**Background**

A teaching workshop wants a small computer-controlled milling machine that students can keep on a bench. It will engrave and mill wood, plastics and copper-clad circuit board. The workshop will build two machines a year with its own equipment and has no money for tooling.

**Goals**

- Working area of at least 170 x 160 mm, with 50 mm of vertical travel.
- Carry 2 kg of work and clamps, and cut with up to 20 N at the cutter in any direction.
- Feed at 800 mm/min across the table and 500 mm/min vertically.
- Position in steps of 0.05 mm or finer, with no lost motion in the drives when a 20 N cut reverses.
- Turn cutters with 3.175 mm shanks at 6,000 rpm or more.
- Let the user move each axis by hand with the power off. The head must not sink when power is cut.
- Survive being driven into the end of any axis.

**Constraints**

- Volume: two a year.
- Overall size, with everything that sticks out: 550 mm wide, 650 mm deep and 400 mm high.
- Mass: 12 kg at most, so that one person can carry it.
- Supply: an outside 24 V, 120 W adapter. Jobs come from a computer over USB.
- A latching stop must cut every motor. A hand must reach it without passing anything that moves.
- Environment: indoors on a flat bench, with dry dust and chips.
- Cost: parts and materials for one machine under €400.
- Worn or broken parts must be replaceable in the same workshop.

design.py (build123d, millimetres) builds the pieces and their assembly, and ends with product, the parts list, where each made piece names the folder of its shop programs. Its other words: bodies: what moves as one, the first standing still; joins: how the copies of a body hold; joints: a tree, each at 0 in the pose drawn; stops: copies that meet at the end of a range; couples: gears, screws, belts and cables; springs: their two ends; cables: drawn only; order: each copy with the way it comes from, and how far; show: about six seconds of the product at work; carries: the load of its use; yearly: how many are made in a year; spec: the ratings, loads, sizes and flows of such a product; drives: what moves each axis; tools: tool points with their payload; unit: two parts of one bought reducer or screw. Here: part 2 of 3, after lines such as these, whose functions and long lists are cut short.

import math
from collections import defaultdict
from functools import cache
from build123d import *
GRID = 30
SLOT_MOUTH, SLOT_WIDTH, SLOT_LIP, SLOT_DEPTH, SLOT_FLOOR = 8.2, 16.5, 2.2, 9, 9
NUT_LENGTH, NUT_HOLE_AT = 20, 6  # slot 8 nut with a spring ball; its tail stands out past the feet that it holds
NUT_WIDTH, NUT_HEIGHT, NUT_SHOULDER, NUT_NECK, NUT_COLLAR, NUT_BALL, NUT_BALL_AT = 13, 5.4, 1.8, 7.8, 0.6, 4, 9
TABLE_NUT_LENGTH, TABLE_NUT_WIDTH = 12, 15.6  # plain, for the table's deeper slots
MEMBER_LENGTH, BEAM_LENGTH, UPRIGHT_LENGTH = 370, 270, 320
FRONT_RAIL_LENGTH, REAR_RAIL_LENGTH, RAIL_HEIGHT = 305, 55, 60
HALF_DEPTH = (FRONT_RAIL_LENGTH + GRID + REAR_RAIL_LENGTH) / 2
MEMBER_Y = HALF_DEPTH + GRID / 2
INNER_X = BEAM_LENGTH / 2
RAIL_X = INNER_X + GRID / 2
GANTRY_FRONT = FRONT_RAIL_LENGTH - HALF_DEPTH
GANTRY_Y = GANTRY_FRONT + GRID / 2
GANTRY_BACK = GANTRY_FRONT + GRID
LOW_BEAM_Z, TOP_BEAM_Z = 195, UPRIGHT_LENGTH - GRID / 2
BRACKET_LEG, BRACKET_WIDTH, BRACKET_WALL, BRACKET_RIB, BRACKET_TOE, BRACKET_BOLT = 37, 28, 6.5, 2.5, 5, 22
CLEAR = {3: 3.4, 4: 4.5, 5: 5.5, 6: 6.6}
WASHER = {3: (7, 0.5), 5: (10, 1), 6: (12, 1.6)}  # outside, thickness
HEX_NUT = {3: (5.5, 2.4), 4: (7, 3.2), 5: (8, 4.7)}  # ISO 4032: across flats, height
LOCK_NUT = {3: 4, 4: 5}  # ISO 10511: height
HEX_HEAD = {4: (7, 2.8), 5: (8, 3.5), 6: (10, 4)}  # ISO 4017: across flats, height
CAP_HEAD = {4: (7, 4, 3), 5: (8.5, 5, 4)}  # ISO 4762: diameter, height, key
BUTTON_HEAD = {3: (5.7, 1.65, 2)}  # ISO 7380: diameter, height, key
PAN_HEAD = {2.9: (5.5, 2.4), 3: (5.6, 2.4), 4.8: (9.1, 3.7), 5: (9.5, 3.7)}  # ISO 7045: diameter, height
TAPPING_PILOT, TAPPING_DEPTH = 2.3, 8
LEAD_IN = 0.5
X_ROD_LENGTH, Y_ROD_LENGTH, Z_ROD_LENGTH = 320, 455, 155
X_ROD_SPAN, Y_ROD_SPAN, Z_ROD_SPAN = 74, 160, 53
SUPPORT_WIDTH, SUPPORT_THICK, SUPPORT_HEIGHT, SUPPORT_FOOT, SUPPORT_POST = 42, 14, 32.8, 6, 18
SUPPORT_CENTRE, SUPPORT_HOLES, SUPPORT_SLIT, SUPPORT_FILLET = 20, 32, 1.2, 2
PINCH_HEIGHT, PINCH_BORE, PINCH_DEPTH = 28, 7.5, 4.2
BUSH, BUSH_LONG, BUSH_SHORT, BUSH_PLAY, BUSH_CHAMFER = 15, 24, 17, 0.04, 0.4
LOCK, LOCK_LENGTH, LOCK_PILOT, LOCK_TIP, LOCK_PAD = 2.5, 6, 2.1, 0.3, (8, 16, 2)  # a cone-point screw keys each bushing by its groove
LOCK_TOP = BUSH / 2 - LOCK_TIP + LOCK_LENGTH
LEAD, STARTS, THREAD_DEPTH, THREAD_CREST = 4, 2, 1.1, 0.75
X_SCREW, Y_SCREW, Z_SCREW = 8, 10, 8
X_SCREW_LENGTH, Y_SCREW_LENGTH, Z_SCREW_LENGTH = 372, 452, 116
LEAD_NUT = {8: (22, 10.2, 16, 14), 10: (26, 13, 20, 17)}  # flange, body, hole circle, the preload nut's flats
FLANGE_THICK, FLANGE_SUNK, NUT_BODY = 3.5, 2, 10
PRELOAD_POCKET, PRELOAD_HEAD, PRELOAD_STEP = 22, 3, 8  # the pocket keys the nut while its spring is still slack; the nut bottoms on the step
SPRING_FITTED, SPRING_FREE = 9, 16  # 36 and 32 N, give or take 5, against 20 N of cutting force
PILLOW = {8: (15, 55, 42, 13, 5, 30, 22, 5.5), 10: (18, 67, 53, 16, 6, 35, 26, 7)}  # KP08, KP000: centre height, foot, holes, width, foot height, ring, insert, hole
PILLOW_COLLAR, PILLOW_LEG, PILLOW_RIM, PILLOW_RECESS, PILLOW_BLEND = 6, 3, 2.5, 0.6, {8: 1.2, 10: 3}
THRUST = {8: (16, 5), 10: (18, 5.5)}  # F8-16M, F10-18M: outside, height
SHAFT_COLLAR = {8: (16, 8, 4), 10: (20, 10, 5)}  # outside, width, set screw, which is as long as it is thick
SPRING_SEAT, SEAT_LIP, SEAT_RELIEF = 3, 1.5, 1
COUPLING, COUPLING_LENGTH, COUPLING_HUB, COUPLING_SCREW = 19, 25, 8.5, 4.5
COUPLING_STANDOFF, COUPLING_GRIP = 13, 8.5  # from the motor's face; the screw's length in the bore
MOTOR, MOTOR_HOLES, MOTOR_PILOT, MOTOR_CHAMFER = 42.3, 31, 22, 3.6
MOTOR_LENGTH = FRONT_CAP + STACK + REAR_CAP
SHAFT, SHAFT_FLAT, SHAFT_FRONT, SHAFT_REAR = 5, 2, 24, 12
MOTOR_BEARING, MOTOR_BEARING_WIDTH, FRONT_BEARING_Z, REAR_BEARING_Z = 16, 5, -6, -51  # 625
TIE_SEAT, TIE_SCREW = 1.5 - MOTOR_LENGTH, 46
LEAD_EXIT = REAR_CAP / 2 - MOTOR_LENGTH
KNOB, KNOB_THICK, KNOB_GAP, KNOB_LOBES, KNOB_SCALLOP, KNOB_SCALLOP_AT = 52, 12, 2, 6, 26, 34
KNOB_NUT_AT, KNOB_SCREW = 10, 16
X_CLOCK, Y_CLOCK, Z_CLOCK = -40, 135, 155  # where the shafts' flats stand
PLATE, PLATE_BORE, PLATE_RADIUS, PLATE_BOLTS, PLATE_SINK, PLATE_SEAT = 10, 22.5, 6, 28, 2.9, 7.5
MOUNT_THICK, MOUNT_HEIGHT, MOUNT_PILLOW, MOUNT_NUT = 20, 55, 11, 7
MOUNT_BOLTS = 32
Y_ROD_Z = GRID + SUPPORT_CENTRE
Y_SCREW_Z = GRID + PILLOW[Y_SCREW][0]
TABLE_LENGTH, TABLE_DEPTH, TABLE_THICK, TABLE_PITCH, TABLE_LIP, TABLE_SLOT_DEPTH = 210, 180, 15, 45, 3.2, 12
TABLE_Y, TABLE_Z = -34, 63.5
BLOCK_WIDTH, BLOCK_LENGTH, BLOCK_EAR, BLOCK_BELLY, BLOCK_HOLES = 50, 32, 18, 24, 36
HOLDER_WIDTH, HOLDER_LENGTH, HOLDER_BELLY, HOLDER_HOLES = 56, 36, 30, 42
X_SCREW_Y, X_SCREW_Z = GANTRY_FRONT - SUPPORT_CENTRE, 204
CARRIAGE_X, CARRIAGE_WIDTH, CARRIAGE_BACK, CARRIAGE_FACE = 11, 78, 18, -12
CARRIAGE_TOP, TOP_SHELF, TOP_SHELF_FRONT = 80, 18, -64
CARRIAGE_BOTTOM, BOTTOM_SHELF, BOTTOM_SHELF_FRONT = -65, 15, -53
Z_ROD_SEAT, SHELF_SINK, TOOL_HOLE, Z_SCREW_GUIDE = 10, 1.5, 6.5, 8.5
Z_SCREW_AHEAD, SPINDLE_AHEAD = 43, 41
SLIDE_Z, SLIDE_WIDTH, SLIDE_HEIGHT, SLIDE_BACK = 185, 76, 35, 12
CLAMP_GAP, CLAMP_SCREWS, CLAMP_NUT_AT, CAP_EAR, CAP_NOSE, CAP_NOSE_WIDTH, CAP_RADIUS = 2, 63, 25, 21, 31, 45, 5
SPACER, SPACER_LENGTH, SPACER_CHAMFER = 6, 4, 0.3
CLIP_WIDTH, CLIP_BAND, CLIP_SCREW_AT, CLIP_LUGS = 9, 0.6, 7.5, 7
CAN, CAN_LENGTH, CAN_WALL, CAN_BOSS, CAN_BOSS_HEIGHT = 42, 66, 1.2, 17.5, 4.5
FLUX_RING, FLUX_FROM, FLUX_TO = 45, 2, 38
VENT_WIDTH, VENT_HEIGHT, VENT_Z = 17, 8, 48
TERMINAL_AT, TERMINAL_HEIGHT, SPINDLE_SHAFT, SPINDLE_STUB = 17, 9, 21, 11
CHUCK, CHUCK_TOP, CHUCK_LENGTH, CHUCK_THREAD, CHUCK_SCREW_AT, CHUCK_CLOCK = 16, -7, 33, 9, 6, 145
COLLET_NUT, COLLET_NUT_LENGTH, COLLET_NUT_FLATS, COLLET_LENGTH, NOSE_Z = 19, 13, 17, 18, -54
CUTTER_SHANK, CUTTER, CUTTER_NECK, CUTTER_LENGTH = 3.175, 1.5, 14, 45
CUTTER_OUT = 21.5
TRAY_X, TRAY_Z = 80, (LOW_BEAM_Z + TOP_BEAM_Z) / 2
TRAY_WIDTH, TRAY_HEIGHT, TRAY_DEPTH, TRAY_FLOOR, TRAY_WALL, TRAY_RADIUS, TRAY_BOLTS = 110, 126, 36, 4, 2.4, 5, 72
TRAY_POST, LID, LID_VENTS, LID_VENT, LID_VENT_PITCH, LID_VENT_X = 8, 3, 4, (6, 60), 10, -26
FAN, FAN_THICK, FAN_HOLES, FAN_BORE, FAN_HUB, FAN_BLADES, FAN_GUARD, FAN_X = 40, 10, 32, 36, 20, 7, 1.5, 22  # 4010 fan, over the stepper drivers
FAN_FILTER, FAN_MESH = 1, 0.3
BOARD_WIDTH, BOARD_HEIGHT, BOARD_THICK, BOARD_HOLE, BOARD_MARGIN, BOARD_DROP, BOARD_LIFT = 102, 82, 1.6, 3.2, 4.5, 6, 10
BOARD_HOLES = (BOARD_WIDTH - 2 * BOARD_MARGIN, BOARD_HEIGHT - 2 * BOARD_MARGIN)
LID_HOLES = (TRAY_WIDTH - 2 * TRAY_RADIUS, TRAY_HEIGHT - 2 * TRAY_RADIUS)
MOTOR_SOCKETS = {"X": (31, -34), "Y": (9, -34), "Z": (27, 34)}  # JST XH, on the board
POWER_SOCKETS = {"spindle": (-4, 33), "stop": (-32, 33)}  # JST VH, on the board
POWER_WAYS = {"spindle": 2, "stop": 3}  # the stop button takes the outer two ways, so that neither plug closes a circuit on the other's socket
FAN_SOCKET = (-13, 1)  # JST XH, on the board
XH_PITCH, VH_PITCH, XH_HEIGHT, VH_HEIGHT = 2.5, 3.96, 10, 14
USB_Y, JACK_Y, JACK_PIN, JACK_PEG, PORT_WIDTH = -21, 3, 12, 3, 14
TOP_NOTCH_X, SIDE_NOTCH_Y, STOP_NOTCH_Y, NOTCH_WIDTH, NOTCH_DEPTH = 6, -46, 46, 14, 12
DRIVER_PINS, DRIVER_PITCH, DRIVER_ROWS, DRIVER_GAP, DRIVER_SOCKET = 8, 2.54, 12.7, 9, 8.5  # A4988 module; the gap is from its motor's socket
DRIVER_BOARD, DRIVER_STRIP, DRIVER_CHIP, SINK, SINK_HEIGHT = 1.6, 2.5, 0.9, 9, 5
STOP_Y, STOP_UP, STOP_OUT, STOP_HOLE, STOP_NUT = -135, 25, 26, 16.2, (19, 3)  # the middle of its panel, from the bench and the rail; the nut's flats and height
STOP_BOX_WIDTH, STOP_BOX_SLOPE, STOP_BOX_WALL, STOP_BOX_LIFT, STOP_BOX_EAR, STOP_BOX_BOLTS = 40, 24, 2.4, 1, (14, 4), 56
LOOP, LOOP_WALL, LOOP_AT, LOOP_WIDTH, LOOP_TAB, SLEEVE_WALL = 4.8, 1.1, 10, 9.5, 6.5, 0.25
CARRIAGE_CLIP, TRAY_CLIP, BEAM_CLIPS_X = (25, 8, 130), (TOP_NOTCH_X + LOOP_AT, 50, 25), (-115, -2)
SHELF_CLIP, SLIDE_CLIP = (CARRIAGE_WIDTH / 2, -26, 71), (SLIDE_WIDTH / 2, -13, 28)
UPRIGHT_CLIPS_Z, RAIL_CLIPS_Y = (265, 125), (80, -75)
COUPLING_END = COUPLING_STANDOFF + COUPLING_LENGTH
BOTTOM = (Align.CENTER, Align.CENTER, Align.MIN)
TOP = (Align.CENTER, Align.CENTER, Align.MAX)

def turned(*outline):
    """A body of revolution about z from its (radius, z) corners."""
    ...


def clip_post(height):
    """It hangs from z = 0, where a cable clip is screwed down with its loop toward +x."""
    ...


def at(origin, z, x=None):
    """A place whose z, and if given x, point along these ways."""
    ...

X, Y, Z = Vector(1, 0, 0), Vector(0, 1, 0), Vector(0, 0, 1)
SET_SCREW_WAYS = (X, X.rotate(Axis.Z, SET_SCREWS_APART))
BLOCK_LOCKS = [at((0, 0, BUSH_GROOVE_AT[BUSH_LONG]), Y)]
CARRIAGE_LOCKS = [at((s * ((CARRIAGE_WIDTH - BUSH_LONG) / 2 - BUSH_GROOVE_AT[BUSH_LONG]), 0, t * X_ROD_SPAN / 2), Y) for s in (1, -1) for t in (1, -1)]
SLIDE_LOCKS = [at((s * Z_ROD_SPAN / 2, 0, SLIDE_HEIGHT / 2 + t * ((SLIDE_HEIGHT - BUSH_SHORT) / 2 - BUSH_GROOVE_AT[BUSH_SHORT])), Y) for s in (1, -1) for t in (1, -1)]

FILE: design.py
# ---------------------------------------------------------------- spindle: lower face of the 775 motor on z = 0

def make_spindle_can():
    inside = CAN / 2 - CAN_WALL
    with BuildPart() as can:
        add(turned((4, -CAN_BOSS_HEIGHT), (CAN_BOSS / 2, -CAN_BOSS_HEIGHT), (CAN_BOSS / 2, 0), (CAN / 2 - 1, 0), (CAN / 2, 1), (CAN / 2, FLUX_FROM), (FLUX_RING / 2, FLUX_FROM),
                   (FLUX_RING / 2, FLUX_TO - 0.5), (FLUX_RING / 2 - 0.5, FLUX_TO), (CAN / 2, FLUX_TO), (CAN / 2, CAN_LENGTH - 2), (inside, CAN_LENGTH - 2), (inside, 1.5),
                   (MOTOR_BEARING / 2, 1.5), (MOTOR_BEARING / 2, 1.5 - MOTOR_BEARING_WIDTH), (4, 1.5 - MOTOR_BEARING_WIDTH)))
        with Locations((0, 0, VENT_Z)), PolarLocations(CAN / 2, 4):
            Box(10, VENT_WIDTH, VENT_HEIGHT, mode=Mode.SUBTRACT)
        with PolarLocations(14, 4, 45):
            Hole(2.5, 2)
    return can.part


def make_spindle_end_cap():
    """With the sleeve bearing's boss and four air slots."""
    top = CAN_LENGTH + CAN_BOSS_HEIGHT
    with BuildPart() as cap:
        add(turned((1.52, CAN_LENGTH - 2), (CAN / 2, CAN_LENGTH - 2), (CAN / 2, CAN_LENGTH - 0.6), (CAN / 2 - 0.6, CAN_LENGTH), (CAN_BOSS / 2 + 2, CAN_LENGTH),
                   (CAN_BOSS / 2 + 1, top - 1.5), (CAN_BOSS / 2 - 1, top), (1.52, top)))
        with BuildSketch(Plane.XY.offset(CAN_LENGTH)):
            with PolarLocations(15, 4, 45):
                SlotOverall(9, 3.5, rotation=90)
            with PolarLocations(TERMINAL_AT, 2):
                Rectangle(0.8, 4.8)
        extrude(amount=-2, mode=Mode.SUBTRACT)
    return cap.part


def make_spindle_terminal():
    """A flat tab with its brush holder under the end cap."""
    with BuildPart() as terminal:
        with Locations((TERMINAL_AT, 0, CAN_LENGTH - 2)):
            Box(0.8, 4.8, TERMINAL_HEIGHT + 2, align=BOTTOM)
        fillet(terminal.edges().filter_by(Axis.X).group_by(Axis.Z)[-1], 1.5)
        with Locations((6.1, 0, CAN_LENGTH - 2)):
            Box(TERMINAL_AT - 5, 6, 6, align=(Align.MIN, Align.CENTER, Align.MAX))
        with Locations(at((TERMINAL_AT, 0, CAN_LENGTH + TERMINAL_HEIGHT - 2.5), X)):
            Hole(1, 1)
    return terminal.part


def make_spindle_magnet():
    with BuildPart() as magnet:
        with BuildSketch(Plane.XZ), Locations((CAN / 2 - CAN_WALL, 6)):
            Rectangle(5, 30, align=(Align.MAX, Align.MIN))
        revolve(axis=Axis.Z, revolution_arc=130)
    return magnet.part


def make_spindle_armature():
    """Shaft, five-slot stack with its winding heads, fan and commutator."""
    r, top = SHAFT / 2, CAN_LENGTH + SPINDLE_STUB
    with BuildPart() as armature:
        add(turned((0, -SPINDLE_SHAFT), (r - 0.3, -SPINDLE_SHAFT), (r, 0.3 - SPINDLE_SHAFT), (r, 1.5), (3.5, 1.5), (3.5, 3), (9, 3), (12, 8), (14.3, 8), (14.3, 34), (12, 34), (9, 41),
                   (3.5, 41), (3.5, VENT_Z + 3), (17, VENT_Z + 3), (17, VENT_Z + 4), (6, VENT_Z + 4), (6, CAN_LENGTH - 2.2), (1.5, CAN_LENGTH - 2.2), (1.5, top), (0, top)))
        with Locations((0, 0, 21)), PolarLocations(14, 5):
            Box(3.5, 2.5, 26, mode=Mode.SUBTRACT)
        with Locations((0, 0, VENT_Z)), PolarLocations(13, 9):
            Box(7.5, 1, 6)
        with Locations((SHAFT_FLAT + 1, 0, -SPINDLE_SHAFT)):
            Box(2, SHAFT, 26, mode=Mode.SUBTRACT)
    return armature.part


def make_chuck():
    """ER11 holder for a 5 mm shaft, with its M14 x 0.75 nose and 8 degree taper."""
    neck, nose = CHUCK_TOP - CHUCK_LENGTH, CHUCK_TOP - CHUCK_LENGTH - CHUCK_THREAD
    with BuildPart() as chuck:
        add(turned((SHAFT / 2, CHUCK_TOP - LEAD_IN), (SHAFT / 2 + LEAD_IN, CHUCK_TOP), (CHUCK / 2 - LEAD_IN, CHUCK_TOP), (CHUCK / 2, CHUCK_TOP - LEAD_IN), (CHUCK / 2, neck), (7, neck), (7, nose),
                   (5.5, nose), (5.5 - 14 * math.tan(math.radians(8)), nose + 14), (2, nose + 14), (2, -SPINDLE_SHAFT), (SHAFT / 2, -SPINDLE_SHAFT)))
        with Locations(at((0, 0, CHUCK_TOP - CHUCK_SCREW_AT), X)):
            Hole(4 / 2)  # M4
        with Locations((0, 0, neck + 9)), GridLocations(CHUCK, 0, 2, 1):
            Box(2, CHUCK, 8, mode=Mode.SUBTRACT)
    return chuck.part


def make_collet():
    """ER11, slit from both ends; its nose is z = 0."""
    mouth = CHUCK_TOP - CHUCK_LENGTH - CHUCK_THREAD - NOSE_Z
    tail, jaws = 5.5 - (COLLET_LENGTH - mouth) * math.tan(math.radians(8)), CUTTER_SHANK / 2 - 0.02
    with BuildPart() as collet:
        add(turned((jaws, 0), (4, 0), (5.5, 2.6), (5.5, mouth), (tail, COLLET_LENGTH), (jaws, COLLET_LENGTH)))
        for z, turn in ((0, 0), (3, 60)):
            with Locations((0, 0, z)), PolarLocations(0, 3, turn):
                Box(6, 0.4, COLLET_LENGTH - 3, align=(Align.MIN, Align.CENTER, Align.MIN), mode=Mode.SUBTRACT)
    return collet.part


def make_collet_nut():
    """ER11-A; its nose is z = 0."""
    with BuildPart() as nut:
        add(turned((4, 0), (COLLET_NUT / 2 - 1.5, 0), (COLLET_NUT / 2, 1), (COLLET_NUT / 2, COLLET_NUT_LENGTH - LEAD_IN), (COLLET_NUT / 2 - LEAD_IN, COLLET_NUT_LENGTH),
                   (7, COLLET_NUT_LENGTH), (7, 4), (5.5, 2.6)))
        with PolarLocations(COLLET_NUT_FLATS / 2, 6, 30):
            Box(3, 12, 5, align=(Align.MIN, Align.CENTER, Align.MIN), mode=Mode.SUBTRACT)
    return nut.part


def make_cutter():
    """A pointed two-flute cutter; its tip is z = 0."""  # the flutes are drawn straight
    with BuildPart() as cutter:
        add(turned((0, 0), (CUTTER / 2, 0.6), (CUTTER / 2, CUTTER_NECK), (CUTTER_SHANK / 2, CUTTER_NECK + 2), (CUTTER_SHANK / 2, CUTTER_LENGTH), (0, CUTTER_LENGTH)))
        with PolarLocations(0.15, 2):
            Box(CUTTER, CUTTER, 9, align=Align.MIN, mode=Mode.SUBTRACT)
    return cutter.part


# ---------------------------------------------------------------- controller

def make_tray():
    """Its back, z = 0, lies on the two gantry beams."""
    with BuildPart() as tray:
        with BuildSketch():
            RectangleRounded(TRAY_WIDTH, TRAY_HEIGHT, TRAY_RADIUS)
        extrude(amount=TRAY_DEPTH)
        with BuildSketch(Plane.XY.offset(TRAY_FLOOR)):
            RectangleRounded(TRAY_WIDTH - 2 * TRAY_WALL, TRAY_HEIGHT - 2 * TRAY_WALL, TRAY_RADIUS - TRAY_WALL)
            with GridLocations(*LID_HOLES, 2, 2):
                Circle(TRAY_POST / 2, mode=Mode.SUBTRACT)
        extrude(amount=TRAY_DEPTH, mode=Mode.SUBTRACT)
        with Locations((0, -BOARD_DROP, BOARD_LIFT)), GridLocations(*BOARD_HOLES, 2, 2):
            Cylinder(7 / 2, BOARD_LIFT, align=TOP)
            Hole(TAPPING_PILOT / 2, TAPPING_DEPTH + 1)
        with Locations((0, 0, TRAY_DEPTH)), GridLocations(*LID_HOLES, 2, 2):
            Hole(TAPPING_PILOT / 2, TAPPING_DEPTH)
        with GridLocations(TRAY_BOLTS, TOP_BEAM_Z - LOW_BEAM_Z, 2, 2):
            Hole(CLEAR[5] / 2, TRAY_FLOOR)
        with Locations(Location(TRAY_CLIP, 180)):
            add(clip_post(TRAY_CLIP[2]))
        # Notches for the leads, and for the USB and supply plugs
        with Locations((TOP_NOTCH_X, TRAY_HEIGHT / 2, TRAY_DEPTH), *[Location((s * TRAY_WIDTH / 2, y, TRAY_DEPTH), 90) for s, y in ((1, SIDE_NOTCH_Y), (-1, STOP_NOTCH_Y))]):
            Box(NOTCH_WIDTH, 2 * TRAY_WALL, NOTCH_DEPTH, align=TOP, mode=Mode.SUBTRACT)
        with Locations(*[(-TRAY_WIDTH / 2, y - BOARD_DROP, TRAY_DEPTH) for y in (USB_Y, JACK_Y)]):
            Box(2 * TRAY_WALL, PORT_WIDTH, TRAY_DEPTH - BOARD_LIFT, align=TOP, mode=Mode.SUBTRACT)
    return tray.part


def lid_outline():
    with BuildSketch() as outline:
        RectangleRounded(TRAY_WIDTH, TRAY_HEIGHT, TRAY_RADIUS)
        with GridLocations(*LID_HOLES, 2, 2):
            Circle(CLEAR[3] / 2, mode=Mode.SUBTRACT)
        with Locations((FAN_X, -BOARD_DROP)):
            Circle(FAN_BORE / 2, mode=Mode.SUBTRACT)
            with GridLocations(FAN_HOLES, FAN_HOLES, 2, 2):
                Circle(CLEAR[3] / 2, mode=Mode.SUBTRACT)
        with Locations((LID_VENT_X, -BOARD_DROP)), GridLocations(LID_VENT_PITCH, 0, LID_VENTS, 1):
            SlotOverall(LID_VENT[1], LID_VENT[0], rotation=90, mode=Mode.SUBTRACT)
    return outline.sketch


def make_lid():
    with BuildPart() as lid:
        extrude(lid_outline(), amount=LID)
    return lid.part


def fan_frame():
    with BuildSketch() as frame:
        RectangleRounded(FAN, FAN, (FAN - FAN_HOLES) / 2)
        Circle(FAN_BORE / 2, mode=Mode.SUBTRACT)
        with GridLocations(FAN_HOLES, FAN_HOLES, 2, 2):
            Circle(CLEAR[3] / 2, mode=Mode.SUBTRACT)
    return frame.sketch


def make_fan():
    """It blows toward its struts, which lie on z = 0."""  # frame and impeller are drawn as one
    with BuildPart() as fan:
        extrude(fan_frame(), amount=FAN_THICK)
        Cylinder(FAN_HUB / 2, FAN_THICK - 1, align=BOTTOM)
        with PolarLocations(0, 2, 0, 180):
            Box(FAN_BORE + 1, 2, 1.2, align=BOTTOM)
        with Locations((0, 0, FAN_THICK / 2 + 0.5)), PolarLocations(FAN_HUB / 2 + 3, FAN_BLADES):
            Box(8, 8, 0.7, rotation=(40, 0, 0))
    return fan.part


def make_fan_filter():
    """A fine mesh in a flat frame, on the side away from the blades."""  # the mesh is drawn plain
    with BuildPart() as dust_filter:
        extrude(fan_frame(), amount=FAN_FILTER)
        with Locations((0, 0, FAN_FILTER)):
            Cylinder(FAN_BORE / 2 + 0.5, FAN_MESH, align=TOP)
    return dust_filter.part


def make_fan_guard():
    with BuildPart() as guard:
        with BuildSketch():
            add(fan_frame())
            Circle(13)
            Circle(11, mode=Mode.SUBTRACT)
            Circle(6)
            with PolarLocations(0, 2, 0, 180):
                Rectangle(FAN_BORE + 1, 2)
        extrude(amount=FAN_GUARD)
    return guard.part


def make_board():
    with BuildPart() as board:
        with BuildSketch():
            Rectangle(BOARD_WIDTH, BOARD_HEIGHT)
            with GridLocations(*BOARD_HOLES, 2, 2):
                Circle(BOARD_HOLE / 2, mode=Mode.SUBTRACT)
            for name, spot in POWER_SOCKETS.items():
                with Locations(spot), GridLocations(VH_PITCH, 0, POWER_WAYS[name], 1):
                    Circle(1.7 / 2, mode=Mode.SUBTRACT)
            with Locations((JACK_PEG - BOARD_WIDTH / 2, JACK_Y)):
                Circle(1.6 / 2, mode=Mode.SUBTRACT)
        extrude(amount=BOARD_THICK)
    return board.part


def make_socket(ways, pitch, height):
    """A shrouded JST header with a key slot; it stands on z = 0."""
    length = (ways + 1) * pitch
    with BuildPart() as socket:
        Box(length, 2 * pitch + 0.8, height - 3, align=BOTTOM)
        with Locations((0, 0, 2)):
            Box(length - 1.6, 2 * pitch - 0.8, height, align=BOTTOM, mode=Mode.SUBTRACT)
        with Locations((0, pitch, 2)):
            Box(2.2, 2, height, align=BOTTOM, mode=Mode.SUBTRACT)
    return socket.part


def make_plug(ways, pitch, height):
    """The keyed housing that goes into it, with a hole for each lead."""
    with BuildPart() as plug:
        with Locations((0, 0, 2)):
            Box((ways + 1) * pitch - 1.7, 2 * pitch - 0.9, height - 2, align=BOTTOM)
        with Locations((0, pitch - 0.3, 2)):
            Box(2, 1.4, height - 2, align=BOTTOM)
        with Locations((0, 0, height)), GridLocations(pitch, 0, ways, 1):
            Hole(pitch * 0.36, 4)
    return plug.part


def make_driver_socket():
    """One row of a module's pins runs along x."""
    with BuildPart() as socket:
        Box(DRIVER_PINS * DRIVER_PITCH, DRIVER_PITCH, DRIVER_SOCKET, align=BOTTOM)
        with Locations((0, 0, DRIVER_SOCKET)), GridLocations(DRIVER_PITCH, 0, DRIVER_PINS, 1):
            Hole(0.7 / 2, 7)
    return socket.part


def make_driver():
    """Its pin strips stand on z = 0; chip and current trimmer are on top."""
    length = DRIVER_PINS * DRIVER_PITCH
    with BuildPart() as driver:
        with Locations((0, 0, DRIVER_STRIP)):
            Box(length, DRIVER_ROWS + DRIVER_PITCH, DRIVER_BOARD, align=BOTTOM)
        with GridLocations(0, DRIVER_ROWS, 1, 2):
            Box(length, DRIVER_PITCH, DRIVER_STRIP, align=BOTTOM)
        with GridLocations(DRIVER_PITCH, DRIVER_ROWS, DRIVER_PINS, 2):
            Cylinder(0.7 / 2, 6, align=TOP)
        with Locations((0, 0, DRIVER_STRIP + DRIVER_BOARD)):
            Box(5, 5, DRIVER_CHIP, align=BOTTOM)
            with Locations((2.5 - length / 2, 2)):
                Cylinder(1.5, 1.3, align=BOTTOM)
    return driver.part


def make_heat_sink():
    """Its fins run along y, which is upright in the machine."""
    with BuildPart() as sink:
        Box(SINK, SINK, SINK_HEIGHT, align=BOTTOM)
        with Locations((0, 0, 1.2)), GridLocations(2, 0, 4, 1):
            Box(1.2, SINK, SINK_HEIGHT, align=BOTTOM, mode=Mode.SUBTRACT)
    return sink.part


def make_cable_clip():
    """A P-clip on z = 0 with its screw at the origin; the leads run along y."""
    with BuildPart() as clip:
        with BuildSketch(Plane.XZ):
            with Locations((-LOOP_TAB, 0)):
                Rectangle(LOOP_TAB + LOOP_AT, 2 * LOOP_WALL, align=Align.MIN)
            with Locations((LOOP_AT, LOOP / 2 + LOOP_WALL)):
                Circle(LOOP / 2 + LOOP_WALL)
                Circle(LOOP / 2, mode=Mode.SUBTRACT)
        extrude(amount=LOOP_WIDTH / 2, both=True)
        fillet(clip.edges().filter_by(Axis.Z).group_by(Axis.X)[0], 2)
        Hole(CLEAR[5] / 2)
    return clip.part


STOP_PANEL = at((0, STOP_UP, STOP_OUT), Y + Z, X)


def make_stop_box():
    """Its open back, z = 0, is closed by the rail; y is the height over the bench."""
    wall, half = STOP_BOX_WALL, STOP_BOX_SLOPE / 2
    top, front, panel = STOP_UP + half, STOP_OUT + half, STOP_BOX_WALL + STOP_NUT[1]
    slant = STOP_UP + STOP_OUT - panel * math.sqrt(2)
    with BuildPart() as box:
        with BuildSketch(Plane.YZ) as side:
            Polygon((STOP_BOX_LIFT, 0), (top, 0), (top, STOP_OUT - half), (STOP_UP - half, front), (STOP_BOX_LIFT, front), align=None)
            fillet([v for v in side.vertices() if v.Y > 0], 2)
        extrude(amount=STOP_BOX_WIDTH / 2, both=True)
        with BuildSketch(), Locations((0, GRID / 2)):
            SlotCenterToCenter(STOP_BOX_BOLTS, STOP_BOX_EAR[0])
            with GridLocations(STOP_BOX_BOLTS, 0, 2, 1):
                Circle(CLEAR[5] / 2, mode=Mode.SUBTRACT)
        extrude(amount=STOP_BOX_EAR[1])
        with BuildSketch(Plane.YZ):
            Polygon((STOP_BOX_LIFT + wall, 0), (top - wall, 0), (top - wall, slant - top + wall), (slant - front + wall, front - wall), (STOP_BOX_LIFT + wall, front - wall), align=None)
        extrude(amount=STOP_BOX_WIDTH / 2 - wall, both=True, mode=Mode.SUBTRACT)
        # The button's hole, the pocket that holds its nut, and the notch for its leads
        with Locations(STOP_PANEL):
            Hole(STOP_HOLE / 2, panel)
        with BuildSketch(Plane(STOP_PANEL).offset(-wall)):
            RegularPolygon(STOP_NUT[0] / 2 + 0.2, 6, major_radius=False)
        extrude(amount=-panel, mode=Mode.SUBTRACT)
        with Locations((STOP_BOX_WIDTH / 2, GRID / 2 + LOOP_AT, 0)):
            Box(2 * wall, LOOP + 0.4, LOOP + 2 * LOOP_WALL, align=BOTTOM, mode=Mode.SUBTRACT)
    return box.part


def make_stop_button():
    """A latching mushroom for a 16 mm hole; the panel's face is z = 0."""
    with BuildPart() as button:
        add(turned((0, -22), (7.5, -22), (7.5, -10), (8, -10), (8, 0), (10, 0), (10, 4), (6, 4), (6, 9), (14, 11), (14, 16), (9, 19), (0, 19.5)))
        with Locations((0, 0, -22)), GridLocations(7, 0, 2, 1):
            Box(0.6, 2.8, 6, align=TOP)
    return button.part


def make_stop_nut():
    with BuildPart() as nut:
        with BuildSketch():
            RegularPolygon(STOP_NUT[0] / 2, 6, major_radius=False)
            Circle(8, mode=Mode.SUBTRACT)
        extrude(amount=-STOP_NUT[1])
    return nut.part


# ---------------------------------------------------------------- fasteners

def shank(d, length):
    return turned((0, 0), (0, -length), (0.38 * d, -length), (d / 2, 0.12 * d - length), (d / 2, 0))


def hexagon(flats, height):
    corner = flats / math.sqrt(3)
    with BuildPart() as body:
        with BuildSketch():
            RegularPolygon(flats / 2, 6, major_radius=False)
        extrude(amount=height)
        add(turned((0, 0), (corner + 0.1, 0), (corner + 0.1, height * 0.85), (flats / 2 - 0.1, height), (0, height)), mode=Mode.INTERSECT)
    return body.part


def make_hex_bolt(d, length):
    with BuildPart() as bolt:
        add(hexagon(*HEX_HEAD[d]))
        add(shank(d, length))
    return bolt.part


def make_sems_bolt(d, length):
    """ISO 10644: a hexagon bolt with its washer captive; the washer's seat is z = 0."""
    outside, thick = WASHER[d]
    with BuildPart() as bolt:
        Cylinder(outside / 2, thick, align=BOTTOM)
        with Locations((0, 0, thick)):
            add(hexagon(*HEX_HEAD[d]))
        add(shank(d, length - thick))
    return bolt.part


def make_cap_screw(d, length):
    head, height, key = CAP_HEAD[d]
    with BuildPart() as screw:
        Cylinder(head / 2, height, align=BOTTOM)
        chamfer(screw.edges().sort_by(Axis.Z)[-1], d / 10)
        with BuildSketch(Plane.XY.offset(height)):
            RegularPolygon(key / 2, 6, major_radius=False)
        extrude(amount=-0.55 * height, mode=Mode.SUBTRACT)
        add(shank(d, length))
    return screw.part


def make_pan_screw(d, length):
    head, height = PAN_HEAD[d]
    with BuildPart() as screw:
        Cylinder(head / 2, height, align=BOTTOM)
        fillet(screw.edges().sort_by(Axis.Z)[-1], height / 2)
        with Locations((0, 0, height)), PolarLocations(0, 2, 0, 180):
            Box(head / 2, d / 5, height, mode=Mode.SUBTRACT)
        add(shank(d, length))
    return screw.part


def make_sems_screw(d, length):
    """ISO 10644: a pan head screw with its washer captive; the washer's seat is z = 0."""
    outside, thick = WASHER[d]
    with BuildPart() as screw:
        Cylinder(outside / 2, thick, align=BOTTOM)
        with Locations((0, 0, thick)):
            add(make_pan_screw(d, length))
    return screw.part


def make_button_screw(d, length):
    head, height, key = BUTTON_HEAD[d]
    with BuildPart() as screw:
        Cylinder(head / 2, height, align=BOTTOM)
        fillet(screw.edges().sort_by(Axis.Z)[-1], height - 0.25)
        with BuildSketch(Plane.XY.offset(height)):
            RegularPolygon(key / 2, 6, major_radius=False)
        extrude(amount=-0.7 * height, mode=Mode.SUBTRACT)
        add(shank(d, length))
    return screw.part


def make_lock_screw():
    """ISO 4027: its cone point enters the bushing's ring groove."""
    with BuildPart() as screw:
        add(turned((0, 0), (0, -LOCK_LENGTH), (0.2, -LOCK_LENGTH), (LOCK / 2, LOCK / 2 - 0.2 - LOCK_LENGTH), (LOCK / 2, 0)))
        with BuildSketch():
            RegularPolygon(1.3 / 2, 6, major_radius=False)
        extrude(amount=-2, mode=Mode.SUBTRACT)
    return screw.part


def make_set_screw(d, length):
    with BuildPart() as screw:
        add(shank(d, length))
        with BuildSketch():
            RegularPolygon(d / 4, 6, major_radius=False)
        extrude(amount=-0.4 * length, mode=Mode.SUBTRACT)
    return screw.part


def make_hex_nut(d):
    with BuildPart() as nut:
        add(hexagon(*HEX_NUT[d]))
        Hole(d / 2)
    return nut.part


def make_lock_nut(d):
    with BuildPart() as nut:
        add(hexagon(*HEX_NUT[d]))
        Cylinder(HEX_NUT[d][0] / 2 - 0.2, LOCK_NUT[d], align=BOTTOM)
        chamfer(nut.edges().sort_by(Axis.Z)[-1], 0.4)
        Hole(d / 2)
    return nut.part


def nut_bar(d, width, length):
    """Its shoulders, z = 0, bear under the slot's lips; the slot runs along x, and its tail points to +x."""
    half = [(NUT_NECK / 2, NUT_COLLAR), (NUT_NECK / 2, 0), (width / 2, 0), (width / 2, -NUT_SHOULDER), (width / 2 - NUT_HEIGHT + NUT_SHOULDER, -NUT_HEIGHT)]
    with BuildPart() as nut:
        with BuildSketch(Plane.YZ.offset(-NUT_HOLE_AT)):
            Polygon(*[(-y, z) for y, z in half], *half[::-1], align=None)
        extrude(amount=length)
        Hole(d / 2)
    return nut.part


def make_slot_nut(d):
    """A spring ball presses on the slot's floor, so that the nut stays where it is put, in an upright slot too."""
    with BuildPart() as nut:
        add(nut_bar(d, NUT_WIDTH, NUT_LENGTH))
        with Locations((NUT_BALL_AT, 0, SLOT_LIP - SLOT_DEPTH + NUT_BALL / 2)):
            Sphere(NUT_BALL / 2)  # drawn pressed in by 0.8, and as one with the nut
    return nut.part


def make_table_nut():
    return nut_bar(5, TABLE_NUT_WIDTH, TABLE_NUT_LENGTH)


# ---------------------------------------------------------------- where each copy stands, in the order of assembly

PLACES, BODIES, JOINS, SPRINGS = defaultdict(list), defaultdict(list), [], []


def copy(piece, place, body="frame"):
    PLACES[piece].append(place)
    BODIES[body].append(f"{piece}-{len(PLACES[piece])}")
    return BODIES[body][-1]


def way(place, local=Z):
    """Where a direction of a placed piece points in the machine."""
    return (place * Pos(local)).position - place.position


def put(copies, side=None, travel=30):
    step = {"put": [copies] if isinstance(copies, str) else list(copies)}
    return [step if side is None else step | {"from": [round(v, 5) for v in side], "travel": travel}]


def group(name, steps, side, travel):
    return [{"group": name, "steps": steps}, *put("@" + name, side, travel)]


def drive_in(piece, places, body="frame", travel=30):
    """Screws that go in along their own, parallel axes."""
    return put([copy(piece, p, body) for p in places], way(places[0]), travel)


def in_slots(screw, d, grip, points, normal, slot, body="frame"):
    """Slot nuts under these points of a profile's face, a pair with its tails apart, and the step that screws a piece of that grip down on them."""
    piece, lip = ("Table nut", TABLE_LIP) if body == "table" else (f"Slot nut M{d}", SLOT_LIP)
    nuts = [copy(piece, at(Vector(p) - normal * lip, normal, tail), body) for p, tail in zip(points, (slot, -slot))]
    return nuts, drive_in(screw, [at(Vector(p) + normal * grip, normal, slot) for p in points], body, 45)


def bracket(corner, a, b):
    """A bracket whose legs run along a and b from the corner: the nut under each leg, and the steps that fit it."""
    steps = put(copy("Corner bracket", at(corner, b, a.cross(b))), (a + b).normalized(), 20)
    nuts = []
    for leg, normal in ((a, b), (b, a)):
        nut, bolt = in_slots("Bolt M6x16", 6, BRACKET_WALL, [Vector(corner) + leg * BRACKET_BOLT], normal, leg)
        nuts += nut
        steps += bolt
    return *nuts, steps


def bushings(piece, places, host, locks, body):
    """They are pressed to their shoulders, and then keyed by their lock screws."""
    steps = []
    for place in places:
        name = copy(piece, place, body)
        JOINS.append([name, host, "press"])
        steps += put(name, way(place), 32)
    return steps + drive_in("Lock screw", [p * Pos(Z=LOCK_TOP) for p in locks], body, 14)


def clip_on_print(place, body):
    return put(copy("Cable clip", place, body), way(place), 10) + drive_in("Post screw", [place * Pos(Z=2 * LOOP_WALL)], body, 18)


def clips_on_profile(places, slot):
    """Two cable clips on one face: their slot nuts, and the steps."""
    nuts, bolts = in_slots("Bolt M5x10", 5, 2 * LOOP_WALL, [p.position for p in places], way(places[0]), slot)
    return nuts, put([copy("Cable clip", p) for p in places], way(places[0]), 10) + bolts


def rod_support(rod, foot, normal, head):
    """A support on a profile's face: the steps that build it, its two slot nuts and the step that bolts it down."""
    place = at(foot, (-head).cross(normal), -head)
    support = copy("Rod support", place)
    JOINS.append([support, rod, "clamp"])
    pinch = drive_in("Pinch screw", [place * at((PINCH_DEPTH - SUPPORT_POST / 2, PINCH_HEIGHT, 0), -X)], travel=18)
    nuts, bolts = in_slots("Bolt M5x14", 5, SUPPORT_FOOT, [Vector(foot) + head * (s * SUPPORT_HOLES / 2) for s in (1, -1)], normal, head)
    return put(support) + pinch, nuts, bolts


def lead_nuts(axis, d, face, through, body, entry):
    """The flange nut on this face; the slack spring goes on the preload nut, and both drop in from the entry's side."""
    flange_seat = face * Pos(Z=-FLANGE_SUNK)
    floor = face * Pos(Z=PRELOAD_POCKET - through)
    spring_seat = floor * Pos(Z=-SPRING_FITTED)
    spring = copy(f"Spring {d}", spring_seat, body)
    SPRINGS.append({"copy": spring, "from": [body, spring_seat.position], "to": [body, floor.position]})  # the preload nut floats in its pocket, but counts with its holder's body
    screws = [flange_seat * p * Pos(Z=FLANGE_THICK) for p in PolarLocations(LEAD_NUT[d][2] / 2, 4, 45).local_locations]
    return (put(copy(f"{axis} lead nut", flange_seat, body), way(face), 20) + drive_in("Tapping screw", screws, body, 15)
            + group(f"{axis} preload", put(copy(f"{axis} preload nut", spring_seat, body)) + put(spring, way(face), 15), entry, 25))


def stepper(face, clock, body, shaft, d):
    """A motor with its coupling, and the steps that fit its knob and tighten the coupling on the screw."""
    turned_to = face * Rot(Z=clock)
    parts = [copy(f"Stepper {part}", face, body) for part in ("front cap", "stator", "winding", "rear cap")]
    parts += [copy("Stepper bearing", face * Pos(Z=z), body) for z in (FRONT_BEARING_Z, REAR_BEARING_Z)]
    parts += [copy("Stepper wave washer", face * Pos(Z=REAR_BEARING_Z), body), copy("Stepper rotor", turned_to, shaft)]
    parts += [copy("Stepper tie screw", face * p * at((0, 0, TIE_SEAT), -Z), body) for p in MOTOR_SCREWS]
    hub = turned_to * Pos(Z=COUPLING_STANDOFF)
    motor = put(parts) + put(copy(f"Coupling {d}", hub, shaft), way(face), 20)
    tighten, wall = [], (COUPLING - d) // 2
    for side, tip in zip(SET_SCREW_WAYS, (SHAFT_FLAT, SHAFT / 2)):
        motor += drive_in("Set screw M4x6", [hub * at(side * (tip + 6) + Z * COUPLING_SCREW, side)], shaft, 12)
        tighten += drive_in(f"Set screw M4x{wall}", [hub * at(side * (d / 2 + wall) + Z * (COUPLING_LENGTH - COUPLING_SCREW), side)], shaft, 10)
    place = turned_to * at((0, 0, -MOTOR_LENGTH - KNOB_GAP), -Z, X)
    nut = copy("Lock nut M3", place * at((KNOB_NUT_AT, 0, KNOB_THICK / 2), -X, Z), shaft)
    knob = put(copy("Knob", place, shaft), way(place), 20) + put(nut, way(place), 15)
    knob += drive_in("Knob screw", [place * at((SHAFT_FLAT + KNOB_SCREW, 0, KNOB_THICK / 2), X)], shaft, 26)
    return motor, tighten, knob


def lead_screw(axis, face, entry, travel):
    """It follows its nuts at once, from the preload nut's side. Pushed with 50 N, it sinks that nut to its step and is wound through it;
    the nut then backs off by less than one pitch, until the flange nut bites, which sets the preload."""
    screw = copy(f"{axis} lead screw", face * Pos(Z=COUPLING_END - COUPLING_GRIP), f"{axis.lower()} screw")
    return [put(screw, entry, travel)[0] | {"lead": LEAD, "at": face.position}]


def pillow_block(name, d, place, shaft):
    """The unit's copies, and the steps that tighten its collar and then preload its bearing from the screw's free end."""
    parts = [copy(f"{name} housing", place), copy(f"{name} insert", place), copy(f"{name} collar", place, shaft)]
    steps = []
    for side in (X, Y):
        steps += drive_in("Set screw M3x3", [place * at(side * (d / 2 + 3) + Z * (PILLOW[d][3] + PILLOW_COLLAR) / 2, side)], shaft, 8)
    # The shaft collar is pushed in until the spring has its fitted length; the spring then pulls the screw outward.
    end = place * at((0, 0, PILLOW_RECESS - PILLOW[d][3] / 2), -Z, Y)
    low = end * Pos(Z=SPRING_SEAT)
    high = low * Pos(Z=SPRING_FITTED)
    ring = high * Pos(Z=THRUST[d][1])
    outside, width, screw = SHAFT_COLLAR[d]
    spring = copy(f"Spring {d}", low)
    SPRINGS.append({"copy": spring, "from": ["frame", low.position], "to": ["frame", high.position]})
    for part in (copy(f"Spring seat {d}", end), spring, copy(f"Thrust bearing {d}", high), copy(f"Shaft collar {d}", ring, shaft)):
        steps += put(part, way(end), 50)
    steps += drive_in(f"Set screw M{screw}x{screw}", [ring * at(X * (outside / 2) + Z * (width / 2), X)], shaft, 12)
    return parts, steps


MOTOR_SCREWS = GridLocations(MOTOR_HOLES, MOTOR_HOLES, 2, 2).local_locations
X_MOTOR = at((-INNER_X - GRID - PLATE, X_SCREW_Y, X_SCREW_Z), X, -Y)
Y_MOTOR = at((0, HALF_DEPTH + GRID + PLATE, Y_SCREW_Z), -Y, -Z)
CARRIAGE = Pos(CARRIAGE_X, X_SCREW_Y, X_SCREW_Z)
Z_SCREW_Y = X_SCREW_Y - Z_SCREW_AHEAD
SHELF_Z = X_SCREW_Z + CARRIAGE_TOP
Z_MOTOR = at((CARRIAGE_X, Z_SCREW_Y, SHELF_Z + SPACER_LENGTH), -Z, -X)
SLIDE = Pos(CARRIAGE_X, Z_SCREW_Y, SLIDE_Z)
SPINDLE = SLIDE * Pos(Y=-SPINDLE_AHEAD)
TRAY = at((TRAY_X, GANTRY_BACK, TRAY_Z), Y, -X)
BOARD = TRAY * Pos(0, -BOARD_DROP, BOARD_LIFT)
FAN_SEAT = TRAY * Pos(FAN_X, -BOARD_DROP, TRAY_DEPTH + LID)
STOP_BOX = at((INNER_X + GRID, STOP_Y, 0), X, Y)
STOP = STOP_BOX * STOP_PANEL
CUTTER_TIP = SPINDLE * Pos(Z=NOSE_Z - CUTTER_OUT)
BEAM_CLIPS = [at((x, GANTRY_BACK, LOW_BEAM_Z), Y, Z) for x in BEAM_CLIPS_X]
UPRIGHT_CLIPS = [at((RAIL_X, GANTRY_BACK, z), Y, X) for z in UPRIGHT_CLIPS_Z]
RAIL_CLIPS = [at((INNER_X + GRID, y, GRID / 2), X, Z) for y in RAIL_CLIPS_Y]
MOVING_CLIP, FIXED_CLIP = CARRIAGE * Pos(CARRIAGE_CLIP), TRAY * Location(TRAY_CLIP, 180)
SPINDLE_CLIP, BOW_CLIP = SLIDE * at(SLIDE_CLIP, X, -Y), CARRIAGE * at(SHELF_CLIP, X, -Y)


def build_frame(beam_nuts, upright_nuts, front_rail_nuts):
    """The nuts that later pieces need go into their slots before these are closed."""
    uprights = [copy("Upright", Pos(s * RAIL_X, GANTRY_Y, UPRIGHT_LENGTH / 2)) for s in (-1, 1)]
    steps, posts, fit = put(uprights[0]), upright_nuts, []
    for z, side, nuts in zip((LOW_BEAM_Z, TOP_BEAM_Z), (Z, -Z), beam_nuts):
        steps += put(copy("Gantry beam", at((0, GANTRY_Y, z), X, Y)), X, 30)
        for s in (-1, 1):
            beam_nut, post_nut, fitting = bracket(Vector(s * INNER_X, GANTRY_Y, z) + side * GRID / 2, X * -s, side)
            nuts, posts, fit = nuts + [beam_nut], posts + [post_nut], fit + fitting
        steps += put(nuts, X, BEAM_LENGTH)
    steps += put(uprights[1], X, 30)
    for piece, length, face, side, rail_nuts in (("Front rail", FRONT_RAIL_LENGTH, GANTRY_FRONT, -Y, front_rail_nuts), ("Rear rail", REAR_RAIL_LENGTH, GANTRY_BACK, Y, [])):
        rails, member_nuts, corners = [], [], []
        for s in (-1, 1):
            rails += [copy(piece, at(Vector(s * RAIL_X, face, RAIL_HEIGHT / 2) + side * length / 2, -Y, X))]
            rail_nut, post_nut, fitting = bracket((s * RAIL_X, face, RAIL_HEIGHT), side, Z)
            end_nut, member_nut, corner = bracket(Vector(s * INNER_X, 0, GRID / 2) + side * HALF_DEPTH, -side, X * -s)
            rail_nuts, member_nuts, posts, fit, corners = rail_nuts + [rail_nut, end_nut], member_nuts + [member_nut], posts + [post_nut], fit + fitting, corners + corner
        steps += put(rails, side, 30) + put(rail_nuts, side, length)
        steps += put(copy("Cross member", at(side * MEMBER_Y + Z * GRID / 2, X, Y)), side, 30) + put(member_nuts, X, MEMBER_LENGTH) + corners
    return steps + put(posts, Z, UPRIGHT_LENGTH) + fit

def build_y_axis():
    under = Vector(0, TABLE_Y, TABLE_Z)
    table, nuts, fit = put(copy("Table", at(under + Z * TABLE_THICK / 2, X, Y), "table")), [], []
    for k, (x, y) in enumerate((s * Y_ROD_SPAN / 2, t * TABLE_PITCH) for s in (-1, 1) for t in (-1, 1)):
        place = at((x, TABLE_Y + y, Y_ROD_Z), -Y, X)
        block = copy("Table block", place, "table")
        pair, screws = in_slots("Bolt M5x30", 5, BLOCK_EAR, [under + (x + s * BLOCK_HOLES / 2, y, 0) for s in (1, -1)], -Z, X, "table")
        fit += group(f"table block {k + 1}", put(block) + bushings("Bushing", [place * Pos(Z=BUSH_LONG / 2)], block, [place * p for p in BLOCK_LOCKS], "table"), -Z, 20) + screws
        nuts += pair
    place = at((0, TABLE_Y, Y_SCREW_Z), -Y, X)
    pair, screws = in_slots("Bolt M5x30", 5, BLOCK_EAR, [under + X * (s * HOLDER_HOLES / 2) for s in (1, -1)], -Z, X, "table")
    holder = put(copy("Nut holder", place, "table")) + lead_nuts("Y", Y_SCREW, place * Pos(Z=HOLDER_LENGTH / 2), HOLDER_LENGTH, "table", Y)
    holder += lead_screw("Y", Y_MOTOR, Y, Y_SCREW_LENGTH)
    table += put(nuts + pair, X, TABLE_LENGTH) + fit + group("nut holder", holder, -Z, 20) + screws
    nuts, bolts = [], []
    for s in (-1, 1):
        rod = copy("Y rod", at((s * Y_ROD_SPAN / 2, 0, Y_ROD_Z), Y))
        table += put(rod, -Y, Y_ROD_LENGTH)
        for t in (-1, 1):
            support, pair, down = rod_support(rod, (s * Y_ROD_SPAN / 2, t * MEMBER_Y, GRID), Z, X * s)
            table += group(f"support {len(PLACES['Rod support'])}", support, Y * t, 35)
            nuts, bolts = nuts + pair, bolts + down
    _, _, holes, _, sole, *_ = PILLOW[Y_SCREW]
    pillow, collar = pillow_block("KP000", Y_SCREW, at((0, -MEMBER_Y, Y_SCREW_Z), Y, -X), "y screw")
    pillow_nuts, pillow_bolts = in_slots("Bolt M6x16", 6, sole, [(s * holes / 2, -MEMBER_Y, GRID) for s in (1, -1)], Z, X)
    plate_nuts, plate_bolts = in_slots("Bolt M6x20", 6, PLATE, [(s * PLATE_BOLTS / 2, HALF_DEPTH + GRID, GRID / 2) for s in (1, -1)], Y, X)
    motor, tighten, knob = stepper(Y_MOTOR, Y_CLOCK, "frame", "y screw", Y_SCREW)
    motor += put(copy("Y motor plate", Y_MOTOR * Rot(Z=90)), -Y, 45) + drive_in("Motor screw", [Y_MOTOR * p * Pos(Z=PLATE - PLATE_SINK) for p in MOTOR_SCREWS])
    return (put(nuts + pillow_nuts + plate_nuts, X, MEMBER_LENGTH) + group("table", table, Z, 20) + bolts + put(pillow, -Y, 50) + pillow_bolts
            + group("Y drive", motor, Y, 45) + plate_bolts + collar + tighten + knob)


def build_carriage():
    carriage = copy("Carriage", CARRIAGE, "carriage")
    ends = [CARRIAGE * at((s * CARRIAGE_WIDTH / 2, 0, t * X_ROD_SPAN / 2), X * s) for s in (1, -1) for t in (1, -1)]
    steps = put(carriage) + bushings("Bushing", ends, carriage, [CARRIAGE * p for p in CARRIAGE_LOCKS], "carriage")
    motor, tighten, knob = stepper(Z_MOTOR, Z_CLOCK, "carriage", "z screw", Z_SCREW)
    steps += put([copy("Motor spacer", Z_MOTOR * p, "carriage") for p in MOTOR_SCREWS], Z, 10) + group("Z drive", motor, Z, 45)
    steps += drive_in("Z motor screw", [Z_MOTOR * p * Pos(Z=SPACER_LENGTH + TOP_SHELF - SHELF_SINK) for p in MOTOR_SCREWS], "carriage")
    slide = copy("Slide", SLIDE, "slide")
    ends = [SLIDE * at((s * Z_ROD_SPAN / 2, 0, z), side) for s in (1, -1) for z, side in ((SLIDE_HEIGHT, Z), (0, -Z))]
    inner = put(slide) + bushings("Short bushing", ends, slide, [SLIDE * p for p in SLIDE_LOCKS], "slide")
    inner += lead_nuts("Z", Z_SCREW, SLIDE * Pos(Z=SLIDE_HEIGHT), SLIDE_HEIGHT, "slide", Y)
    for s in (1, -1):
        inner += put(copy("Lock nut M4", SLIDE * at((s * CLAMP_SCREWS / 2, -CLAMP_NUT_AT, SLIDE_HEIGHT / 2), Y, X), "slide"), X * s, 15)
    # The Z screw hangs on its motor and runs loose in the bottom shelf, as is usual in this class; a plunge of 20 N, less the slide's 7 N, stays under the wave washer's preload.
    steps += group("slide", inner, -Y, 50) + lead_screw("Z", Z_MOTOR, -Z, Z_SCREW_LENGTH + 10) + tighten
    for s in (1, -1):
        x = CARRIAGE_X + s * Z_ROD_SPAN / 2
        rod = copy("Z rod", Pos(x, Z_SCREW_Y, X_SCREW_Z + CARRIAGE_BOTTOM + BOTTOM_SHELF - Z_ROD_SEAT + Z_ROD_LENGTH / 2), "carriage")
        clips, screws = [], []
        for z in (SHELF_Z + CLIP_WIDTH / 2, SHELF_Z - TOP_SHELF - CLIP_WIDTH / 2):
            clips += [copy("Rod clip", at((x, Z_SCREW_Y, z), Z, X * s), "carriage")]
            lugs = Vector(x + s * CLIP_SCREW_AT, Z_SCREW_Y, z)
            screws += drive_in("Clip screw", [at(lugs - Y * CLIP_LUGS / 2, -Y)], "carriage", 15) + put(copy("Nut M3", at(lugs + Y * CLIP_LUGS / 2, Y, Z), "carriage"), Y, 8)
            JOINS.append([clips[-1], rod, "clamp"])
        steps += put(clips, X * s, 25) + put(rod, Z, Z_ROD_LENGTH + 10) + screws
    steps += lead_nuts("X", X_SCREW, CARRIAGE * at((-CARRIAGE_WIDTH / 2, 0, 0), -X, Z) * Rot(Z=45), CARRIAGE_WIDTH, "carriage", X)
    return steps + lead_screw("X", X_MOTOR, X, X_SCREW_LENGTH) + knob


def build_spindle():
    parts = [copy("Spindle can", SPINDLE, "slide"), copy("Spindle end cap", SPINDLE, "slide"), copy("Spindle bearing", SPINDLE * Pos(Z=1.5 - MOTOR_BEARING_WIDTH), "slide")]
    for turn in (0, 180):
        parts += [copy("Spindle terminal", SPINDLE * Rot(Z=turn), "slide"), copy("Spindle magnet", SPINDLE * Rot(Z=turn + 25), "slide")]
    rotor = SPINDLE * Rot(Z=CHUCK_CLOCK)
    parts += [copy("Spindle armature", rotor, "spindle")]
    nose = [copy("Chuck", rotor, "spindle"), copy("Collet", rotor * Pos(Z=NOSE_Z), "spindle"), copy("Collet nut", rotor * Pos(Z=NOSE_Z), "spindle")]
    steps = put(parts) + put(nose, -Z, 20)
    for side, tip in ((X, SHAFT_FLAT), (-X, SHAFT / 2)):
        steps += drive_in("Set screw M4x5", [rotor * at(side * (tip + 5) + Z * (CHUCK_TOP - CHUCK_SCREW_AT), side)], "spindle", 12)
    cap, cutter = copy("Clamp cap", SPINDLE, "slide"), copy("Cutter", CUTTER_TIP, "spindle")
    JOINS.append(["Slide-1", parts[0], "clamp"])  # slide and cap are the two halves of this clamp
    JOINS.append([nose[1], cutter, "clamp"])  # the nut closes the collet through the chuck's taper
    # Drawn up with 0.3 Nm over the lock nuts' drag, each screw pulls 375 N: 14 MPa under its head, and 370 N of grip on the motor.
    screws = [SPINDLE * at((s * CLAMP_SCREWS / 2, -CAP_EAR, SLIDE_HEIGHT / 2), -Y) for s in (1, -1)]
    return group("spindle", steps, -Y, 50) + put(cap, -Y, 30) + drive_in("Clamp screw", screws, "slide", 50) + put(cutter, -Z, 26)


def build_x_axis():
    carriage, nuts, bolts = build_carriage(), [], []
    for t in (-1, 1):
        z = X_SCREW_Z + t * X_ROD_SPAN / 2
        rod = copy("X rod", at((0, X_SCREW_Y, z), X))
        carriage += put(rod, X, X_ROD_LENGTH)
        for s in (-1, 1):
            support, pair, down = rod_support(rod, (s * RAIL_X, GANTRY_FRONT, z), -Y, Z)
            carriage += group(f"support {len(PLACES['Rod support'])}", support, X * s, 30)
            nuts, bolts = nuts + pair, bolts + down
    outside = INNER_X + GRID
    plate_nuts, plate_bolts = in_slots("Bolt M6x20", 6, PLATE, [(-outside, GANTRY_Y, X_SCREW_Z + s * PLATE_BOLTS / 2) for s in (1, -1)], -X, Z)
    mount_nuts, mount_screws = in_slots("Bolt M6x30", 6, MOUNT_THICK, [(outside, GANTRY_Y, X_SCREW_Z + s * MOUNT_BOLTS / 2) for s in (1, -1)], X, Z)
    centre, _, holes, _, sole, *_ = PILLOW[X_SCREW]
    mount = put(copy("Bearing mount", at((outside, GANTRY_Y, X_SCREW_Z), -X, -Z)), X, 20) + mount_screws
    feet = [Vector(outside + MOUNT_PILLOW, X_SCREW_Y + centre, X_SCREW_Z + s * holes / 2) for s in (1, -1)]
    for foot, side in zip(feet, (Z, -Z)):
        mount += put(copy("Nut M5", at(foot + Y * (MOUNT_NUT - 1), Y, Z)), side, 15)
    pillow, collar = pillow_block("KP08", X_SCREW, at((outside + MOUNT_PILLOW, X_SCREW_Y, X_SCREW_Z), -X, -Z), "x screw")
    motor, tighten, knob = stepper(X_MOTOR, X_CLOCK, "frame", "x screw", X_SCREW)
    motor += put(copy("X motor plate", X_MOTOR * Rot(Z=-90)), X, 45) + drive_in("Motor screw", [X_MOTOR * p * Pos(Z=PLATE - PLATE_SINK) for p in MOTOR_SCREWS])
    return (put(nuts + plate_nuts + mount_nuts, Z, UPRIGHT_LENGTH) + group("carriage", carriage, -Y, 60) + bolts
            + mount + put(pillow, X, 65) + drive_in("Pillow screw", [at(p - Y * sole, -Y) for p in feet])
            + group("X drive", motor, -X, 45) + plate_bolts + collar + tighten + knob)


def build_controller():
    """The slot nuts that go into the two beams, and the steps."""
    nuts, steps = [], put(copy("Tray", TRAY), Y, 20)
    for z in (LOW_BEAM_Z, TOP_BEAM_Z):
        pair, screws = in_slots("Box screw", 5, TRAY_FLOOR, [(TRAY_X + s * TRAY_BOLTS / 2, GANTRY_BACK, z) for s in (1, -1)], Y, X)
        nuts, steps = nuts + [pair], steps + screws
    board, sockets, plugs = copy("Board", BOARD), [], []
    for kind, spots in (("Motor", MOTOR_SOCKETS.values()), ("Power", [POWER_SOCKETS["spindle"]]), ("Stop", [POWER_SOCKETS["stop"]]), ("Fan", [FAN_SOCKET])):
        for spot in spots:
            place = BOARD * Pos(*spot, BOARD_THICK)
            sockets, plugs = sockets + [copy(f"{kind} socket", place)], plugs + [copy(f"{kind} plug", place)]
            JOINS.extend([[sockets[-1], board, "solder"], [plugs[-1], sockets[-1], "press"]])  # a plug holds by its contacts and latch, and pulls out by hand
    for x, y in MOTOR_SOCKETS.values():
        place = BOARD * Location((x, y - math.copysign(DRIVER_GAP + DRIVER_ROWS / 2, y), BOARD_THICK), 180 * (y < 0))
        driver = place * Pos(Z=DRIVER_SOCKET)
        plugs += [copy("Driver", driver), copy("Heat sink", driver * Pos(Z=DRIVER_STRIP + DRIVER_BOARD + DRIVER_CHIP))]
        for s in (1, -1):
            sockets += [copy("Driver socket", place * Pos(Y=s * DRIVER_ROWS / 2))]
            JOINS.extend([[sockets[-1], board, "solder"], [plugs[-2], sockets[-1], "press"]])  # its pins stick in spring contacts
    steps += group("board", put(board) + put(sockets, Y, 10), Y, 35)
    steps += drive_in("Tapping screw", [BOARD * p * Pos(Z=BOARD_THICK) for p in GridLocations(*BOARD_HOLES, 2, 2).local_locations]) + put(plugs, Y, 25)
    clip_nuts, clips = clips_on_profile(BEAM_CLIPS, X)
    nuts[0] += clip_nuts
    steps += clips
    for place, body in ((SPINDLE_CLIP, "slide"), (BOW_CLIP, "carriage"), (MOVING_CLIP, "carriage"), (FIXED_CLIP, "frame")):
        steps += clip_on_print(place, body)
    holes = [FAN_SEAT * p for p in GridLocations(FAN_HOLES, FAN_HOLES, 2, 2).local_locations]
    lid = put(copy("Lid", TRAY * Pos(Z=TRAY_DEPTH))) + put(copy("Fan", FAN_SEAT), Y, 15)
    lid += put(copy("Fan filter", FAN_SEAT * Pos(Z=FAN_THICK)), Y, 10) + put(copy("Fan guard", FAN_SEAT * Pos(Z=FAN_THICK + FAN_FILTER)), Y, 10)
    lid += drive_in("Fan screw", [p * at((0, 0, -LID), -Z) for p in holes]) + drive_in("Nut M3", [p * Pos(Z=FAN_THICK + FAN_FILTER + FAN_GUARD) for p in holes], travel=10)
    return nuts, steps + group("lid", lid, Y, 35) + drive_in("Tapping screw", [TRAY * p * Pos(Z=TRAY_DEPTH + LID) for p in GridLocations(*LID_HOLES, 2, 2).local_locations])


def build_stop():
    """The slot nuts that go into the right upright and the right front rail, and the steps."""
    sunk = way(STOP) * -(STOP_NUT[1] + 1)
    box = put(copy("Stop box", STOP_BOX)) + [{"put": [copy("Stop nut", STOP * Pos(Z=-STOP_BOX_WALL))], "path": [sunk, X * -STOP_BOX_WIDTH]}]
    box += put(copy("Stop button", STOP), way(STOP), 35)
    box_nuts, screws = in_slots("Box screw", 5, STOP_BOX_EAR[1], [(STOP_BOX * Pos(s * STOP_BOX_BOLTS / 2, GRID / 2)).position for s in (1, -1)], X, Y)
    (upright_nuts, up), (rail_nuts, along) = clips_on_profile(UPRIGHT_CLIPS, Z), clips_on_profile(RAIL_CLIPS, Y)
    return upright_nuts, box_nuts + rail_nuts, group("stop", box, X, 20) + screws + along + up


BEAM_NUTS, CONTROLLER = build_controller()
UPRIGHT_NUTS, RAIL_NUTS, STOP_STEPS = build_stop()
ORDER = build_frame(BEAM_NUTS, UPRIGHT_NUTS, RAIL_NUTS) + build_y_axis() + build_x_axis() + build_spindle() + STOP_STEPS + CONTROLLER


# ---------------------------------------------------------------- leads

def leads(d, colours, route):
    """A wire of each colour along the route, whose stations give each wire its body, point and heading."""
    wires = []
    for colour, stations in zip(colours, zip(*route)):
        through = []
        for k, (body, point, heading) in enumerate(stations):
            if heading is None:
                heading = (point - stations[k - 1][1]).normalized() + (stations[k + 1][1] - point).normalized()
            through.append([body, [round(v, 2) for v in point], [round(v, 3) for v in heading.normalized()]])
        wires.append({"d": d, "finish": f"{colour} plastic", "through": through})
    return wires


def on(body, points, spread=0.6, shift=(0, 0, 0)):
    parting = [Vector(1, 1, 1), Vector(-1, 1, -1), Vector(1, -1, -1), Vector(-1, -1, 1)]
    return [[(body, Vector(point) + shift + apart * spread, None) for apart in parting] for point in points]


def clipped(body, clip, d, angles):
    """Both mouths of a clip; the wires lie round the inside of their sleeve."""
    seats = [Vector(LOOP_AT, 0, LOOP / 2 + LOOP_WALL) + X.rotate(Axis.Y, a) * ((LOOP - d) / 2 - SLEEVE_WALL) for a in angles]
    return [[(body, (clip * Pos(spot + Y * s * LOOP_WIDTH / 2)).position, way(clip, Y)) for spot in seats] for s in (-1, 1)]


def backward(route):
    return [[(body, point, None if heading is None else -heading) for body, point, heading in station] for station in route[::-1]]


def sleeve(route):
    """A braided sleeve round the middle of these stations, from clip to clip; its heat-shrunk ends are 5.2 across, and the clips squeeze them to 4.8."""
    middles = [[(station[0][0], sum((point for _, point, _ in station), Vector()) / len(station), station[0][2])] for station in route]
    return leads(LOOP, ["black"], middles)


def along_beam(angles):
    return [station for clip in BEAM_CLIPS for station in clipped("frame", clip, MOTOR_WIRE, angles)]


def over_beam(d, angles, spread=0.6):
    """The loop from the carriage's clip to the tray's: 300 long, where the end of X asks for 190. In its sleeve it is stiff enough to stand clear of the beam."""
    loop = [(81, 151, 333), (110, 182, 331), (127, 200, 321), (134, 209, 305), (136, 211, 294), (131, 210, 277), (118, 205, 271), (106, 201, 277), (100, 200, 293), (99, 200, 306),
            (95, 195, 319), (86, 184, 325), (76, 173, 318)]
    return clipped("carriage", MOVING_CLIP, d, angles) + on("carriage", [(54, 125, 336)], spread) + on("frame", loop, spread) + clipped("frame", FIXED_CLIP, d, angles)


def from_motor(face, body):
    return [[(body, (face * Pos(MOTOR / 2 - 2.5, (k - 1.5) * 1.5, LEAD_EXIT)).position, way(face, X)) for k in range(4)]]


def to_plug(spot, ways, pitch, height):
    return [[("frame", (BOARD * Pos(*spot, BOARD_THICK) * Pos((k - (ways - 1) / 2) * pitch, 0, height - 1)).position, -Y) for k in range(ways)]]


def motor_leads(axis, face, body, route):
    return leads(MOTOR_WIRE, ("#1f9e7a", "#e8cf3a", "#c8302c", "#2f5fc0"), from_motor(face, body) + route + to_plug(MOTOR_SOCKETS[axis], 4, XH_PITCH, XH_HEIGHT))


MOTOR_WIRE, POWER_WIRE, FAN_WIRE = 1.3, 1.8, 1  # AWG 26, AWG 20 and AWG 28
PAIR = (90, -90)
